**Kick-off: indexable boring bar, 20 mm, right hand**

Our customers bore and finish steel parts on CNC lathes. They already stock DNMG 110404 carbide inserts for outside turning and want to use them inside bores too. We need a boring bar that takes them.

**Volume:** 3,000 a year.

**Must fit**
- Turret sleeve 20 H7, gripping 60 mm or more, with screws on a flat. Shank to ISO 5609: round 20 h7, 18 mm over flats, 200 mm from tip to rear end.
- Insert DNMG 110404: 55° rhombus, square sides, inscribed circle 9.525 mm, thickness 4.76 mm, hole 3.81 mm, nose radius 0.4 mm.
- Tip at centre height within 0.2 mm.

**Work**
- Bores from 28 mm, with room to back off 3 mm before withdrawing.
- Bore up to a square shoulder, and copy recesses 2 mm deep with flanks up to 25°.
- Usual cut in steel: 1.5 mm deep, 0.2 mm a turn, sometimes interrupted. Allow 600 N down on the tip, 250 N along the bar and 150 N away from the bore wall.
- At 80 mm overhang the tip may sag 0.1 mm at most.

**Use**
- A fresh corner within a minute, on the machine, with hand keys. Nothing but the insert may come loose.
- Emulsion from the lathe's own nozzle, hot chips, weeks in a drawer without rust.
- 0.6 kg at most, for the turret's balance.

**Cost:** 40 euros to make, without the insert.

**Shop and suppliers:** we have milling, turning, grinding, sawing, wire erosion and marking. Heat treatment, coating, forging, casting, sintering and brazing are bought from regular suppliers, as are standard fasteners and carbide.

The designer's answer:

**Design decisions**

**1. What the cut asks of the insert's seat.** The 600 N presses the tip down. The 250 N and 150 N together push the insert sideways with √(250² + 150²) = 290 N, backwards and away from the bore wall. So I put two pocket walls on that side. The downward force has a second effect. The insert's lower face has a chipbreaker too, and bears only to 7.7 mm from its centre, while the nose reaches 9.85 mm. The insert therefore wants to tip and lift its rear, and something must hold it down.

**2. How far the tip stands from the axis.** A 2 mm recess needs the tip more than 10 + 2 = 12 mm from the axis, or the shank rubs. Backing off 3 mm in a 28 mm bore needs less than 28 − 10 − 3 = 15 mm. I take 13 mm. I draw the head to enter a 25 mm bore, so a 28 mm one has slack.

**3. A steel shank, not carbide.** Solid steel with 18 mm over the flats has a second moment of about 6,800 mm⁴. Sag is 600 × 80³ / (3 × 210,000 × 6,800) = 0.07 mm, and twist from the 13 mm offset adds about 0.01 mm. A carbide shank would be stiffer, but would weigh about 0.45 × 14.5 / 7.85 = 0.83 kg, over the limit, and carbide costs far more than the 40 euros allow. Steel it is: 42CrMo4, 460 g for the whole tool.

**4. Leaning an insert that has square sides.** Laid flat, its lower corner would sit √(14² + 4.76²) = 14.8 mm from the centre of a bore of 14 mm radius, and foul. I lean the seat 17° toward the tip, which brings that corner to 13.4 mm. A 6° lean forward clears the shoulder under the front edge. The approach angle is 93°, so the front edge trails a square shoulder by 3°. The trailing edge then lies at 29.7° to the axis, enough for 25° flanks.

Both leans raise the nose above its setting point, where the lines of the bore wall and a square shoulder, both touching the nose, would cross. With that point at centre height, the nose would be 0.04 mm high where it cuts the bore and 0.12 mm at its front, and an insert 0.13 mm too thick would make that 0.25 mm, over the 0.2 mm allowed. So the whole seat, deck included, lies 0.08 mm lower.

**5. A head that is wide only under the tip.** The neck is 19.5 mm across. On the tip's side a short flare reaches 12.25 mm from the axis to carry the seat, and tapers back into the neck within 5.3 mm. Its underside rises at 20°. A hollow flank follows the trailing edge. Everywhere else the neck's section leaves room for chips.

**6. The seat is the body's own steel.** A carbide shim would protect the body, but where the insert starts to bear, near the tip, there is only about 3.4 mm of steel under the seat, and a 3 mm shim would leave 0.4 mm. A shim also adds a piece and its fixing to the cost. The price is that a dented seat scraps the body. I therefore order the bar hardened and tempered to 40 to 45 HRC and cut it in that state. Nothing is quenched afterwards, so the ground shank and the pocket stay true to each other.

**7. Pushing the insert home and holding it down.** A top clamp alone holds the insert down but does not push it against the walls, so the tip would return only as well as the operator seats it. A pin alone pushes it home but leaves its rear held by friction in interrupted cuts. I use both, which makes this an S20R-MDUNR11 in ISO terms.

The M5 lock pin has a 5.9 mm collar that meets a 140° cone set 0.2 mm off the pin's axis, toward the pocket's corner. The collar bears on one side and tips the pin toward the walls. Its 3.65 mm barrel-shaped head presses on the hole halfway down the insert, well below the walls' tops. The pin is 11.9 mm long; at 12 mm it would stand 0.07 mm proud of the lower flat. At 2 N m I estimate 1,100 N of push, to be tested. A 5 mm wide relief frees the insert's idle corner, and an undercut at the walls' foot frees its lower edges.

**8. A finger that is a beam on two supports.** The clamp's nose lands on the insert 9.8 mm ahead of the screw. Its heel lands on the deck about 3.4 mm behind. At 3 N m and friction 0.15 the screw pulls 3,000 / (0.25 + 0.78) = 2,900 N, of which 3.4 / 13.2, or 750 N, reaches the nose. Holding the insert's rear down takes 600 × 2.2 / 10.2 = 130 N. On an insert of nominal thickness the nose lands 0.05 mm before the heel, and the clamp then rocks in its thread's play until both bear. The heel takes 2,150 N on 2.8 mm², or 770 MPa. That is about the yield of ordinary 30 HRC bar, a second reason for the harder one.

**9. A clamp that lifts itself.** A plain M5 screw needs four turns for 3.2 mm of lift, and a spring to raise the clamp. A screw with a right-hand thread below and a left-hand one above moves the clamp 1.6 mm a turn, both ways. Two turns do it, and there is no spring to lose.

**Making 3,000 a year**
- Body: turn from the hardened bar, grind to 19.99 mm between centres while still round, then mill flats and head. The front centre needs a stub that is milled off later. The step behind the neck lets the wheel run out. Seat, walls and both holes share one tool axis. The pin's tap drill goes in before the offset cone, or it would follow the cone.
- Lock pin and clamp screw: turn, thread, broach, harden. Both have necks where the threads run out, and chip room under the sockets.
- Clamp: investment cast, because the arched, tapered finger would be mostly chips if milled from solid. The castings are bought hardened and tempered to 40 to 45 HRC, because the finger's root needs that strength. Barrel, heel and nose pad are then milled and the left-hand thread tapped.
- All four are 42CrMo4 with oiled black oxide, which is thin enough for the h7 shank.

**Bought**
- Coated carbide insert DNMG 110404.
- Bar and clamp castings, both at 40 to 45 HRC. The hardness stands on the order and is checked on delivery.

**Assembly**
1. Clean the pocket and grease the threads.
2. Run the lock pin in loosely.
3. Drop the insert over it and tighten the pin to 2 N m, a torque that is still open (see the weak spots).
4. Start the screw's left-hand end two to three turns into the clamp from below.
5. Run its other end into the head with the finger held aside.
6. Swing the finger over the insert, hold it, and tighten to 3 N m.

**Check against the brief**
- Shank, flats, length: met; 19.99, 18 and 200 mm.
- Grip: met; at 80 mm overhang 120 mm of bar remains for the sleeve.
- Insert: met; the pocket is drawn to its sizes.
- Tip height: not shown; nominally 0.04 mm low where it cuts the bore and 0.04 mm high at the front of the nose. With the insert's thickness tolerance of ±0.13 mm that is 0.04 + 0.13 = 0.17 mm off. The insert's corner tolerance of ±0.11 mm, on a seat that slopes 0.3 mm per mm along the diagonal, adds 0.03 mm and leaves nothing for milling. The spread of the stocked inserts must be measured and a milling tolerance worked out from it, then to be tested.
- 28 mm bore: met; the tightest place is the insert's lower corner, with 0.6 mm. Back-off room is 5 mm.
- Square shoulder: met; 3° behind the edge.
- Recesses: met; 29.7° trailing edge, and the shank clears by 1 mm at 2 mm depth.
- Holding under the cut: 750 N against 130 N needed by calculation; interrupted cuts to be tested.
- Sag: about 0.08 mm by calculation with a rigid sleeve. That leaves 0.02 mm for the give of a real one, so to be tested.
- Mass: met; 0.46 kg.
- Corner change: two turns of the screw, half a turn of the pin, and both stay in the body. The minute is to be tested.
- Rust: to be tested.
- Emulsion and hot chips: not shown; chip wear on the finger and chips packed in the key sockets are to be tested in steel.
- Cost: not costed; the milling in hard steel and the bought castings above all must be priced against the 40 euros before release.

**Weak spots still open**
- Nothing stops the finger turning until its nose lands; the operator holds it.
- The nose force varies with insert thickness, by estimate from 500 to 950 N. At the top end the finger's root may see 1,070 MPa against a yield of about 1,200.
- The pin's root is estimated at 1,200 MPa against 1,350, and 2 N m is over the 1.9 N m that ISO 2936 asks a 2 mm key to bear. The pin's 3.65 mm head has no room for a 2.5 mm socket, so it needs a lower torque, with its push worked out again.
- An eighth more pull takes either root to yield, and a plain hand key doesn't stop at the set torque. Stronger roots or torque-limiting keys must be settled first. Both roots need a load test.

design.py (build123d, millimetres) builds the pieces and their assembly, and ends with product, the parts list, where each made piece names the folder of its shop programs. Its other words: bodies: what moves as one, the first standing still; joints: a tree, each at 0 in the pose drawn; after: joints that move first; holds_by: the pair that keeps a setting, or hand, or load; stops: copies that meet at the end of a range; couples: gears, screws, belts and cables; order: each copy with the way it comes from, and how far; show: about six seconds of the product at work; stands: false if it is held, hung or bolted down; mounted: what a wall, door or bench holds; comes_out: pulls right out; part_of: the larger machine; yearly: how many are made in a year; spec: the ratings, loads, sizes and flows of such a product; turn: leaves its place by turning.

FILE: design.py
"""Indexable boring bar S20R-MDUNR11: a DNMG 11 insert, held by a lock pin and a finger clamp."""
from math import cos, radians, sin, tan

from build123d import *


def polar(length, angle):
    return Vector(length, 0).rotate(Axis.Z, angle)


# Shank, ISO 5609 S20R. X runs along its axis, from the cutting tip to the rear end.
LENGTH, SHANK_D, END_CHAMFER = 200, 20, 1
SHANK_PLAY = 0.01  # the middle of h7, to slide into a 20 H7 sleeve
OVER_FLATS = 18  # lower flat
NECK_D, NECK_L, STEP_L = 19.5, 33.5, 0.4
FLARE_D, FLARE_L, FLARE_TAPER = 24.5, 5.3, 3.8  # on the tip's side only, where it carries the seat past the neck
CHIN_ANGLE = 20  # the flare's underside rises from the neck at a tangent
CENTRE_D, CENTRE_PILOT_D, CENTRE_DEPTH = 4.25, 2, 4.5  # centre hole DIN 332 A 2 x 4.25

# Insert, ISO 1832 DNMG 110404
INSERT_IC, INSERT_T, INSERT_HOLE, NOSE_R, CORNER = 9.525, 4.76, 3.81, 0.4, 55
HOLE_EASE, EDGE_LAND, RAKE = 0.4, 0.15, 20
BREAKER_DEPTH, PLATEAU_D, RIB_L, RIB_W, RING_D, RING_R = 0.3, 7.6, 8.6, 3, 5.8, 0.12  # chipbreaker pattern
SIN_HALF, COS_HALF = sin(radians(CORNER / 2)), cos(radians(CORNER / 2))

# The seat's plane lies on the insert's top face, with its origin where the lines of bore wall and square shoulder, both touching the nose, cross.
# The leans raise the rounded nose above that point, so the point lies a little below centre height.
TIP_OFFSET, TIP_DROP, SIDE_LEAN, FRONT_LEAN, APPROACH = 13, 0.08, 17, 6, 93
SEAT = Plane(Location((0, -TIP_OFFSET, -TIP_DROP), (SIDE_LEAN, -FRONT_LEAN, 0)))
FRONT_EDGE = 180 - APPROACH
DIAGONAL, SIDE_EDGE = FRONT_EDGE - CORNER / 2, FRONT_EDGE - CORNER
INSERT_AT = Vector(NOSE_R, NOSE_R) + polar((INSERT_IC / 2 - NOSE_R) / SIN_HALF, DIAGONAL)

# The front face stands upright, just behind the insert's lower edge.
FRONT_X = 0.5
FRONT = Plane((FRONT_X, -TIP_OFFSET, 0), z_dir=polar(1, FRONT_EDGE - 90))

# Head, in the seat's plane
DECK, FLOOR = -0.4, -INSERT_T
RAMP_R, RAMP_Y, RAMP_STEPS, RAMP_RUN, RAMP_RISE = 25, 9.5, 16, 0.35, 0.2
SETBACK, BLUNT, FRONT_L, CUT_OFF_ANGLE, EDGE_BREAK = 0.25, 0.5, 18, 40, 0.2
FLANK_L, HOLLOW_R, HOLLOW_ANGLE, RUN_OUT, RUN_IN = 11.2, 4.5, -25, 10, 3
APEX = INSERT_AT - polar((INSERT_IC / 2 - SETBACK) / SIN_HALF, DIAGONAL)
BEAK, HOLLOW, FRONT_CORNER = APEX + polar(BLUNT, SIDE_EDGE), APEX + polar(FLANK_L, SIDE_EDGE), APEX + polar(FRONT_L, FRONT_EDGE)
HEAD_OUTLINE = [HOLLOW + polar(RUN_OUT, HOLLOW_ANGLE), HOLLOW, BEAK, BEAK + polar(RUN_IN, DIAGONAL + 90),
                FRONT_CORNER - polar(RUN_IN, CUT_OFF_ANGLE), FRONT_CORNER + polar(RUN_OUT, CUT_OFF_ANGLE)]
POCKET_CORNER = INSERT_AT + polar(INSERT_IC / 2 / SIN_HALF, DIAGONAL)
RELIEF_W, RELIEF_L = 5, 8.5
FOOT_DEPTH, FOOT_H, FOOT_R = 0.3, 0.6, 3  # undercut at the foot of the walls, for the insert's lower edges
FOOT_CORNER = POCKET_CORNER + polar(FOOT_DEPTH / SIN_HALF, DIAGONAL)

# All threads are ISO 261 M5 x 0.8.
THREAD_D, PITCH, UNDERCUT_D, THREAD_CHAMFER = 5, 0.8, 3.9, 0.5
THREAD_PLAY, CREST_PLAY = 0.1, 0.025  # off the male flanks and crests, within 6g: they let the pin lean and the clamp rock
DRILL_POINT, EXIT_D = 140, 6  # the cones in the head are drill points; both threads end in a countersink below
CONE_SLOPE = 1 / tan(radians(DRILL_POINT / 2))

# Lock pin; its top is level with the insert's, and its barrel head bears halfway down the insert's hole.
# The cone in the seat lies off its axis and tips it toward the walls. Locked on an insert of nominal size it
# stands upright, in the middle of its thread's play; it leans up to a degree either way to follow other inserts.
PIN_HEAD_D, PIN_WAIST_D, PIN_CHAMFER, PIN_ROOT_R, PIN_KEY = 3.65, 3.55, 0.2, 0.6, 2
PIN_L, PIN_THREAD_L, PIN_SOCKET = 11.9, 3.9, 2.5  # ends just inside the lower flat
MOUTH_D, COLLAR_D, PIN_LIFT = 6.5, 5.9, 0.4
MOUTH_DEPTH, CONE_OFFSET, COLLAR_R = 1.8, 0.2, 0.3
COLLAR_TOP = FLOOR - PIN_LIFT
COLLAR_RIM = FLOOR - MOUTH_DEPTH - ((MOUTH_D - COLLAR_D) / 2 - CONE_OFFSET) * CONE_SLOPE
COLLAR_ROOT = COLLAR_RIM - (COLLAR_D - UNDERCUT_D) / 2 * CONE_SLOPE
PIN_WAIST = COLLAR_TOP + PIN_ROOT_R
PIN_BARREL = [(PIN_WAIST_D / 2, -PIN_CHAMFER), (PIN_HEAD_D / 2, (PIN_WAIST - PIN_CHAMFER) / 2), (PIN_WAIST_D / 2, PIN_WAIST)]
PIN_AT = INSERT_AT + polar((INSERT_HOLE - PIN_HEAD_D) / 2, DIAGONAL)
CONE_AT = PIN_AT + polar(CONE_OFFSET, DIAGONAL)

# Finger clamp; z = 0 is its nose pad, and the finger points along +X.
CLAMP_DISTANCE, CLAMP_ANGLE = 13.2, 17
CLAMP_AT = INSERT_AT + polar(CLAMP_DISTANCE, CLAMP_ANGLE)
BOSS_D, CLAMP_TOP, CLAMP_EDGE_R, COUNTERSINK_D = 8.2, 4.8, 0.6, 6.2
REACH, FINGER_TAPER, CROWN_R, ARCH = 10.3, 13, 4.2, 1.7
PAD_L, ARCH_R = 1, 1.5  # the pad ends short of the insert's spare cutting edge
BARREL_D, BARREL_END, LEAD_IN_D, GUIDE_D, GUIDE_FLOOR = 6.6, -4.5, 5.4, 6.8, -6
NOSE_LEAD = 0.05  # the nose lands first; the clamp then rocks back onto its heel
HEEL = DECK + NOSE_LEAD
HEEL_RELIEF_W, SKIRT_GAP = 3, 0.3
ROOT_RELIEF_W, ROOT_R, ROOT_STOCK = 4, 1.5, 0.5  # the finger's underside blends into the barrel
# Height, degrees to each side of the finger, width and corner radius
HEEL_RELIEFS = [(ARCH, 90, ROOT_RELIEF_W, ROOT_R), (HEEL + SKIRT_GAP, 135, HEEL_RELIEF_W, 0)]

# Clamp screw: left-hand thread above, right-hand thread below
SCREW_TOP, SCREW_KEY, SOCKET_ANGLE = 4.2, 2.5, 15
SCREW_L, SCREW_THREAD_L, SCREW_SOCKET = 17, 7.5, 3
KEY_PLAY, CHIP_ROOM = 0.05, 0.5


def rhombus(inscribed):
    long, short = inscribed / 2 / SIN_HALF, inscribed / 2 / COS_HALF
    return [(long, 0), (0, short), (-long, 0), (0, -short)]


def between_walls(corner):
    return [corner, corner - polar(FLARE_D, SIDE_EDGE), corner - polar(FLARE_D, FRONT_EDGE)]


def pilot_hole(key, depth):
    """Diameter, and depth to the drill's point, of the hole under a broached socket."""
    d = key + 2 * KEY_PLAY
    return d, depth + CHIP_ROOM + d / 2 / tan(radians(59))


def socket(key, depth):
    """Hexagon socket for an ISO 2936 key."""
    d, point = pilot_hole(key, depth)
    with BuildPart() as room:
        with BuildSketch(Plane.XZ):
            Polygon((0, 0), (0, -point), (d / 2, -depth - CHIP_ROOM), (d / 2, 0), align=None)
        revolve(axis=Axis.Z)
        with BuildSketch():
            RegularPolygon((key + KEY_PLAY) / 2, 6, major_radius=False)
        extrude(amount=-depth)
    return room.part


def drilled(d):
    """A blind hole whose full diameter ends at z = 0."""
    with BuildPart() as room:
        with BuildSketch(Plane.XZ):
            Polygon((0, -d / 2 * CONE_SLOPE), (d / 2, 0), (d / 2, SHANK_D), (0, SHANK_D), align=None)
        revolve(axis=Axis.Z)
    return room.part


def hole_exits():
    """Where the two threads come out of the lower flat."""
    return [Axis(SEAT.from_local_coords(at), SEAT.z_dir).intersect(Plane.XY.offset(-OVER_FLATS / 2)) for at in (PIN_AT, CLAMP_AT)]


def make_body():
    shank, neck, pilot = (SHANK_D - SHANK_PLAY) / 2, NECK_D / 2, CENTRE_PILOT_D / 2
    with BuildPart() as body:
        # The flare. Below and behind, the head is no larger than the neck: room for chips, and to back off in a 25 mm bore.
        with BuildSketch():
            Polygon((0, 0), (FLARE_L, 0), (FLARE_L, neck), (FLARE_L - FLARE_TAPER, FLARE_D / 2), (0, FLARE_D / 2), align=None)
        revolve(axis=Axis.X)
        with BuildSketch(Plane.YZ):
            Rectangle(FLARE_D, NECK_D, rotation=-CHIN_ANGLE, align=(Align.MAX, Align.CENTER))
        extrude(amount=FLARE_L, mode=Mode.INTERSECT)
        # Neck and shank
        with BuildSketch():
            Polygon((0, 0), (LENGTH - CENTRE_DEPTH - pilot * CONE_SLOPE, 0), (LENGTH - CENTRE_DEPTH, pilot),
                    (LENGTH - (CENTRE_D / 2 - pilot) / tan(radians(30)), pilot), (LENGTH, CENTRE_D / 2), (LENGTH, shank - END_CHAMFER),
                    (LENGTH - END_CHAMFER, shank), (NECK_L + STEP_L, shank), (NECK_L, neck), (0, neck), align=None)
        revolve(axis=Axis.X)
        Box(3 * LENGTH, 2 * FLARE_D, OVER_FLATS, mode=Mode.INTERSECT)
        split(bisect_by=FRONT)
        # Hollow flank, blunt beak and cut-off corner; all three stand square to the seat
        with BuildSketch(SEAT) as plan:
            Polygon(*HEAD_OUTLINE, (2 * LENGTH, 2 * FLARE_D), (2 * LENGTH, -FLARE_D), align=None)
            fillet(plan.vertices().sort_by_distance(HOLLOW)[0], HOLLOW_R)
        extrude(amount=2 * FLARE_D, both=True, mode=Mode.INTERSECT)
        outside = body.part.shell()
        # Deck, and the stepped ramp up to the flat
        for step in range(RAMP_STEPS):
            with BuildSketch(SEAT.offset(DECK + step * RAMP_RISE)), Locations((step * RAMP_RUN, RAMP_Y)):
                Circle(RAMP_R)
            extrude(amount=FLARE_D, mode=Mode.SUBTRACT)
        # Pocket for an ISO 1832 DNMG 11 insert, with a relief round the idle corner
        with BuildSketch(SEAT.offset(FLOOR)):
            Polygon(*between_walls(POCKET_CORNER), align=None)
            with Locations(INSERT_AT):
                SlotCenterToCenter(2 * RELIEF_L, RELIEF_W, rotation=DIAGONAL)
        extrude(amount=INSERT_T, mode=Mode.SUBTRACT)
        with BuildSketch(SEAT.offset(FLOOR)) as foot:
            Polygon(*between_walls(FOOT_CORNER), align=None)
            fillet(foot.vertices().sort_by_distance(FOOT_CORNER)[0], FOOT_R)
        extrude(amount=FOOT_H, mode=Mode.SUBTRACT)
        # Broken edges round the seat and the deck
        for spot in (INSERT_AT + (0, 0, FLOOR), CLAMP_AT + (0, 0, DECK)):
            top = body.faces().sort_by_distance(SEAT.from_local_coords(spot))[0]
            chamfer([e for e in top.edges() if e.geom_type != GeomType.ELLIPSE and outside.distance_to(e @ 0.5) < 0.001], EDGE_BREAK)
        with Locations(SEAT), Locations(PIN_AT, CLAMP_AT):
            Hole(THREAD_D / 2)  # tapped through
        with Locations(*hole_exits()):
            Cone(EXIT_D / 2, 0, EXIT_D / 2, align=(Align.CENTER, Align.CENTER, Align.MIN), mode=Mode.SUBTRACT)
        with Locations(SEAT.offset(GUIDE_FLOOR)), Locations(CLAMP_AT):
            add(drilled(GUIDE_D), mode=Mode.SUBTRACT)
        with Locations(SEAT.offset(FLOOR - MOUTH_DEPTH)), Locations(CONE_AT):
            add(drilled(MOUTH_D), mode=Mode.SUBTRACT)
    return body.part


def make_insert():
    with BuildPart() as insert:
        with BuildSketch() as outline:
            Polygon(*rhombus(INSERT_IC), align=None)
            fillet(outline.vertices(), NOSE_R)
        extrude(amount=-INSERT_T / 2)
        # Chipbreaker: a rake face behind the edge, round a plateau with a rib toward each nose
        with BuildSketch():
            Polygon(*rhombus(INSERT_IC - 2 * EDGE_LAND), align=None)
        with BuildSketch(Plane.XY.offset(-BREAKER_DEPTH)):
            Polygon(*rhombus(INSERT_IC - 2 * EDGE_LAND - 2 * BREAKER_DEPTH / tan(radians(RAKE))), align=None)
        loft(mode=Mode.SUBTRACT)
        with BuildSketch(Plane.XY.offset(-BREAKER_DEPTH)):
            Circle(PLATEAU_D / 2 + BREAKER_DEPTH)
        extrude(amount=BREAKER_DEPTH, taper=45)
        with BuildSketch(Plane.XY.offset(-BREAKER_DEPTH)):
            Polygon((RIB_L, 0), (0, RIB_W), (-RIB_L, 0), (0, -RIB_W), align=None)
        extrude(amount=BREAKER_DEPTH, taper=45)
        Torus(RING_D / 2, RING_R, mode=Mode.SUBTRACT)
        CounterSinkHole(INSERT_HOLE / 2, INSERT_HOLE / 2 + HOLE_EASE, counter_sink_angle=90)
        mirror(about=Plane.XY.offset(-INSERT_T / 2))
    return insert.part


def make_lock_pin():
    waist, collar, neck, thread = PIN_WAIST_D / 2, COLLAR_D / 2, UNDERCUT_D / 2, THREAD_D / 2
    with BuildPart() as pin:
        with BuildSketch(Plane.XZ) as section:
            with BuildLine():
                Polyline(PIN_BARREL[0], (waist - PIN_CHAMFER, 0), (0, 0), (0, -PIN_L), (thread - THREAD_CHAMFER, -PIN_L),
                         (thread, THREAD_CHAMFER - PIN_L), (thread, PIN_THREAD_L - PIN_L), (neck, PIN_THREAD_L - PIN_L + thread - neck),
                         (neck, COLLAR_ROOT), (collar, COLLAR_RIM), (collar, COLLAR_TOP), (waist + PIN_ROOT_R, COLLAR_TOP))
                RadiusArc((waist + PIN_ROOT_R, COLLAR_TOP), PIN_BARREL[-1], PIN_ROOT_R)
                ThreePointArc(*PIN_BARREL)
            make_face()
            fillet(section.vertices().sort_by_distance((neck, COLLAR_ROOT))[0], COLLAR_R)
        revolve(axis=Axis.Z)
        with Locations(Location(), Location((0, 0, -PIN_L), (180, 0, 0))):
            add(socket(PIN_KEY, PIN_SOCKET), mode=Mode.SUBTRACT)  # the lower one frees the pin from below
    return pin.part


def finger(stock=0):
    """The clamp's top: boss and arched finger, with metal for the root's radius. As cast it has stock under the nose pad."""
    root = polar(BOSS_D / 2, 90 - FINGER_TAPER)
    end = root + polar(REACH, -FINGER_TAPER)
    with BuildPart() as top:
        with BuildSketch(Plane.XY.offset(-stock)) as plan:
            Circle(BOSS_D / 2)
            Polygon((root.X, -root.Y), (end.X, -end.Y), end, root, align=None)
        extrude(amount=REACH)
        with BuildSketch(Plane.XZ) as side:
            Polygon((-BOSS_D, ARCH), (REACH - PAD_L, ARCH), (REACH - PAD_L, -stock), (REACH, -stock), (REACH, CLAMP_TOP), (-BOSS_D, CLAMP_TOP), align=None)
            fillet(side.vertices().sort_by_distance((REACH, CLAMP_TOP))[0], CROWN_R)
            fillet(side.vertices().sort_by_distance((REACH - PAD_L, ARCH))[0], ARCH_R)
        extrude(amount=BOSS_D, both=True, mode=Mode.INTERSECT)
        fillet(top.edges().group_by(Axis.Z)[-1].filter_by(GeomType.CIRCLE), CLAMP_EDGE_R)
        with BuildSketch(Plane.XY.offset(ARCH)):
            add(plan.sketch_local)
            Circle((BARREL_D + ROOT_RELIEF_W) / 2, mode=Mode.INTERSECT)
        extrude(amount=-ROOT_STOCK)
    return top.part


def make_clamp():
    with BuildPart() as clamp:
        add(finger())
        with BuildSketch(Plane.XY.offset(ARCH)):
            Circle(BARREL_D / 2)
        extrude(amount=BARREL_END - ARCH)
        # The back half of the boss goes on down as a skirt. Only a pad at its very rear, the heel, reaches the deck.
        with BuildSketch(Plane.XY.offset(ARCH)):
            Circle(BOSS_D / 2)
        extrude(amount=HEEL - ARCH)
        for top, angle, width, radius in HEEL_RELIEFS:
            with BuildPart(mode=Mode.SUBTRACT) as relief:
                with BuildSketch(Plane.XY.offset(top)):
                    with BuildLine(mode=Mode.PRIVATE) as front:
                        CenterArc((0, 0), (BARREL_D + width) / 2, -angle, 2 * angle)
                    SlotArc(front.wire(), width)
                extrude(amount=HEEL - top)
                if radius:
                    fillet(relief.edges().group_by(Axis.Z)[-1], radius)
        with Locations((0, 0, CLAMP_TOP)):
            CounterSinkHole(THREAD_D / 2, COUNTERSINK_D / 2, counter_sink_angle=90)  # left-hand thread
        chamfer(clamp.edges().group_by(Axis.Z)[0].sort_by(SortBy.RADIUS)[0], (LEAD_IN_D - THREAD_D) / 2)
    return clamp.part


def make_clamp_screw():
    thread, neck = THREAD_D / 2, UNDERCUT_D / 2
    with BuildPart() as screw:
        with BuildSketch(Plane.XZ):
            Polygon((0, 0), (0, -SCREW_L / 2), (neck, -SCREW_L / 2), (neck, -SCREW_THREAD_L), (thread, thread - neck - SCREW_THREAD_L),
                    (thread, -THREAD_CHAMFER), (thread - THREAD_CHAMFER, 0), align=None)
        revolve(axis=Axis.Z)
        mirror(about=Plane.XY.offset(-SCREW_L / 2))
        add(socket(SCREW_KEY, SCREW_SOCKET), mode=Mode.SUBTRACT)
    return screw.part


BAR = Pos(0, 0, OVER_FLATS / 2)
HEAD = BAR * SEAT.location

if __name__ == "__main__":
    assembly = Compound(children=[
        BAR * make_body(),  # Body-1
        HEAD * Location(PIN_AT, SOCKET_ANGLE) * make_lock_pin(),  # Lock pin-1
        HEAD * Location(INSERT_AT, DIAGONAL) * make_insert(),  # Insert-1
        HEAD * Location(CLAMP_AT, CLAMP_ANGLE + 180) * make_clamp(),  # Clamp-1
        HEAD * Location(CLAMP_AT + (0, 0, SCREW_TOP), SOCKET_ANGLE) * make_clamp_screw(),  # Clamp screw-1
    ])


def on_head(point, z=0):
    return (HEAD * Pos(point.X, point.Y, z)).position


def threaded(male, start, end, place=Location()):
    return {"male": male, "d": THREAD_D, "pitch": PITCH, "from": (place * Pos(0, 0, start)).position, "to": (place * Pos(0, 0, end)).position}


UP, STEEL = SEAT.z_dir, {"material": "alloy steel 42CrMo4", "finish": "blackened steel"}
RELEASE, SWING, INSERT_LIFT, PIN_TURN = 720, 70, 12, 360 * PIN_LIFT / PITCH
SCREW_OUT, PIN_OUT = 360 * (GUIDE_FLOOR - SCREW_TOP + SCREW_L) / PITCH, 360 * (COLLAR_RIM + PIN_L) / PITCH  # degrees until each leaves the body's thread
CLAMP_RATE = 2 * PITCH / 360  # right- and left-hand threads add up: the clamp travels two pitches a turn
product = {
    "name": "Indexable boring bar S20R-MDUNR11",
    "yearly": 3000,
    "part_of": "CNC lathe",
    "pieces": {
        # The body is cut from bar that is already hardened and tempered to 40 to 45 HRC.
        "Body": {"folder": "body", **STEEL, "threads": [threaded(False, PIN_THREAD_L - PIN_L, -PIN_L, SEAT.location * Pos(PIN_AT)),
                                                        threaded(False, GUIDE_FLOOR, SCREW_TOP - SCREW_L, SEAT.location * Pos(CLAMP_AT))]},
        "Lock pin": {"folder": "lock_pin", **STEEL, "threads": [threaded(True, PIN_THREAD_L - PIN_L, -PIN_L)]},
        # The clamp's thread and the screw's upper one are left-handed; "threads" has no word for the hand
        "Clamp": {"folder": "clamp", **STEEL, "threads": [threaded(False, CLAMP_TOP, BARREL_END)]},
        "Clamp screw": {"folder": "clamp_screw", **STEEL, "threads": [threaded(True, 0, -SCREW_THREAD_L), threaded(True, SCREW_THREAD_L - SCREW_L, -SCREW_L)]},
        "Insert": {"bought": "carbide turning insert ISO 1832 DNMG 110404", "material": "tungsten carbide", "finish": "#40363a paint", "grams": 6.5}},
    "bodies": {"bar": ["Body-1"], "pin": ["Lock pin-1"], "screw": ["Clamp screw-1"], "clamp": ["Clamp-1"], "insert": ["Insert-1"]},
    "joints": [
        # At the end of its range the screw is free of the body and lifts out with the clamp on it
        {"name": "screw", "type": "screw", "on": "bar", "moves": "screw", "at": on_head(CLAMP_AT), "axis": UP, "pitch": PITCH, "range": [0, SCREW_OUT]},
        # Swinging the clamp on its thread also changes its height by a pitch a turn, and it rocks until nose and heel both bear
        {"name": "clamp", "type": "turn-slide", "on": "bar", "moves": "clamp", "at": on_head(CLAMP_AT), "axis": UP,
         "range": {"slide": [0, CLAMP_RATE * SCREW_OUT], "turn": [-180, 180]}, "after": {"screw": RELEASE}},
        # Under an insert the pin backs off half a turn only. Off its cone it lies loose in the thread's play
        {"name": "pin", "type": "screw", "on": "bar", "moves": "pin", "at": on_head(PIN_AT), "axis": UP, "pitch": PITCH, "range": [0, PIN_OUT], "comes_out": True,
         "after": {"screw": RELEASE, "clamp.turn": SWING, "insert": INSERT_LIFT}},
        # Clamp and pin hold the insert on its seat; the hand has it only once freed, and can also turn or flip it to a fresh corner
        {"name": "insert", "type": "slide", "on": "bar", "moves": "insert", "at": on_head(INSERT_AT), "axis": UP, "range": [0, INSERT_LIFT], "comes_out": True,
         "after": {"screw": RELEASE, "clamp.turn": SWING, "pin": PIN_TURN}, "holds_by": "hand"}],
    "couples": [{"follows": "clamp.slide", "drive": "screw", "ratio": CLAMP_RATE, "between": ["Clamp-1", "Clamp screw-1"], "left": True}],
    "stops": [{"joint": "screw", "at": 0, "between": ["Clamp-1", "Insert-1"]},
              {"joint": "pin", "at": 0, "between": ["Lock pin-1", "Body-1"]},
              {"joint": "insert", "at": 0, "between": ["Insert-1", "Body-1"]}],
    "order": [{"put": ["Body-1"]},
              {"put": ["Lock pin-1"], "from": UP, "travel": 15},
              {"put": ["Insert-1"], "from": UP, "travel": 10},
              # The screw is only started in the clamp; both threads then draw in together as it enters the body
              {"group": "top clamp", "steps": [{"put": ["Clamp-1"]}, {"put": ["Clamp screw-1"], "from": -UP, "travel": 12}]},
              {"put": ["@top clamp"], "from": UP, "travel": 20}],
    # An insert change: clamp and pin are loosened, the insert is lifted out and set back, and both are tightened.
    "show": [{"move": {"screw": RELEASE}, "seconds": 0.9}, {"move": {"clamp.turn": SWING}, "seconds": 0.5},
             {"move": {"pin": PIN_TURN}, "seconds": 0.5}, {"move": {"insert": INSERT_LIFT}, "seconds": 1},
             {"move": {"insert": 0}, "seconds": 1}, {"move": {"pin": 0}, "seconds": 0.5},
             {"move": {"clamp.turn": 0}, "seconds": 0.5}, {"move": {"screw": 0}, "seconds": 0.9}],
    "stands": False,
    "mounted": ["Body-1"],
    "spec": {"size": [LENGTH, TIP_OFFSET + SHANK_D / 2, None], "grams": 450,
             "mates": [["Insert-1", "DNMG 11"], ["Body-1", "DNMG 11 pocket", on_head(INSERT_AT, FLOOR), UP], ["Body-1", "boring bar shank 20"]],
             # The hand turns a 2.5 mm key. This is the screw's pull on the clamp: a quarter bears on the insert, the rest on the heel.
             "work": [{"drive": "screw", "by": "hand", "out": "clamp.slide", "travel": CLAMP_RATE * RELEASE, "newtons": 2000, "rated": 3000}],
             "loads": [{"on": "Insert-1", "newtons": 670, "way": [250, 150, -600], "at": on_head(Vector(NOSE_R, NOSE_R))},
                       {"joint": "screw", "newton_metres": 3}, {"joint": "pin", "newton_metres": 2}]},
}
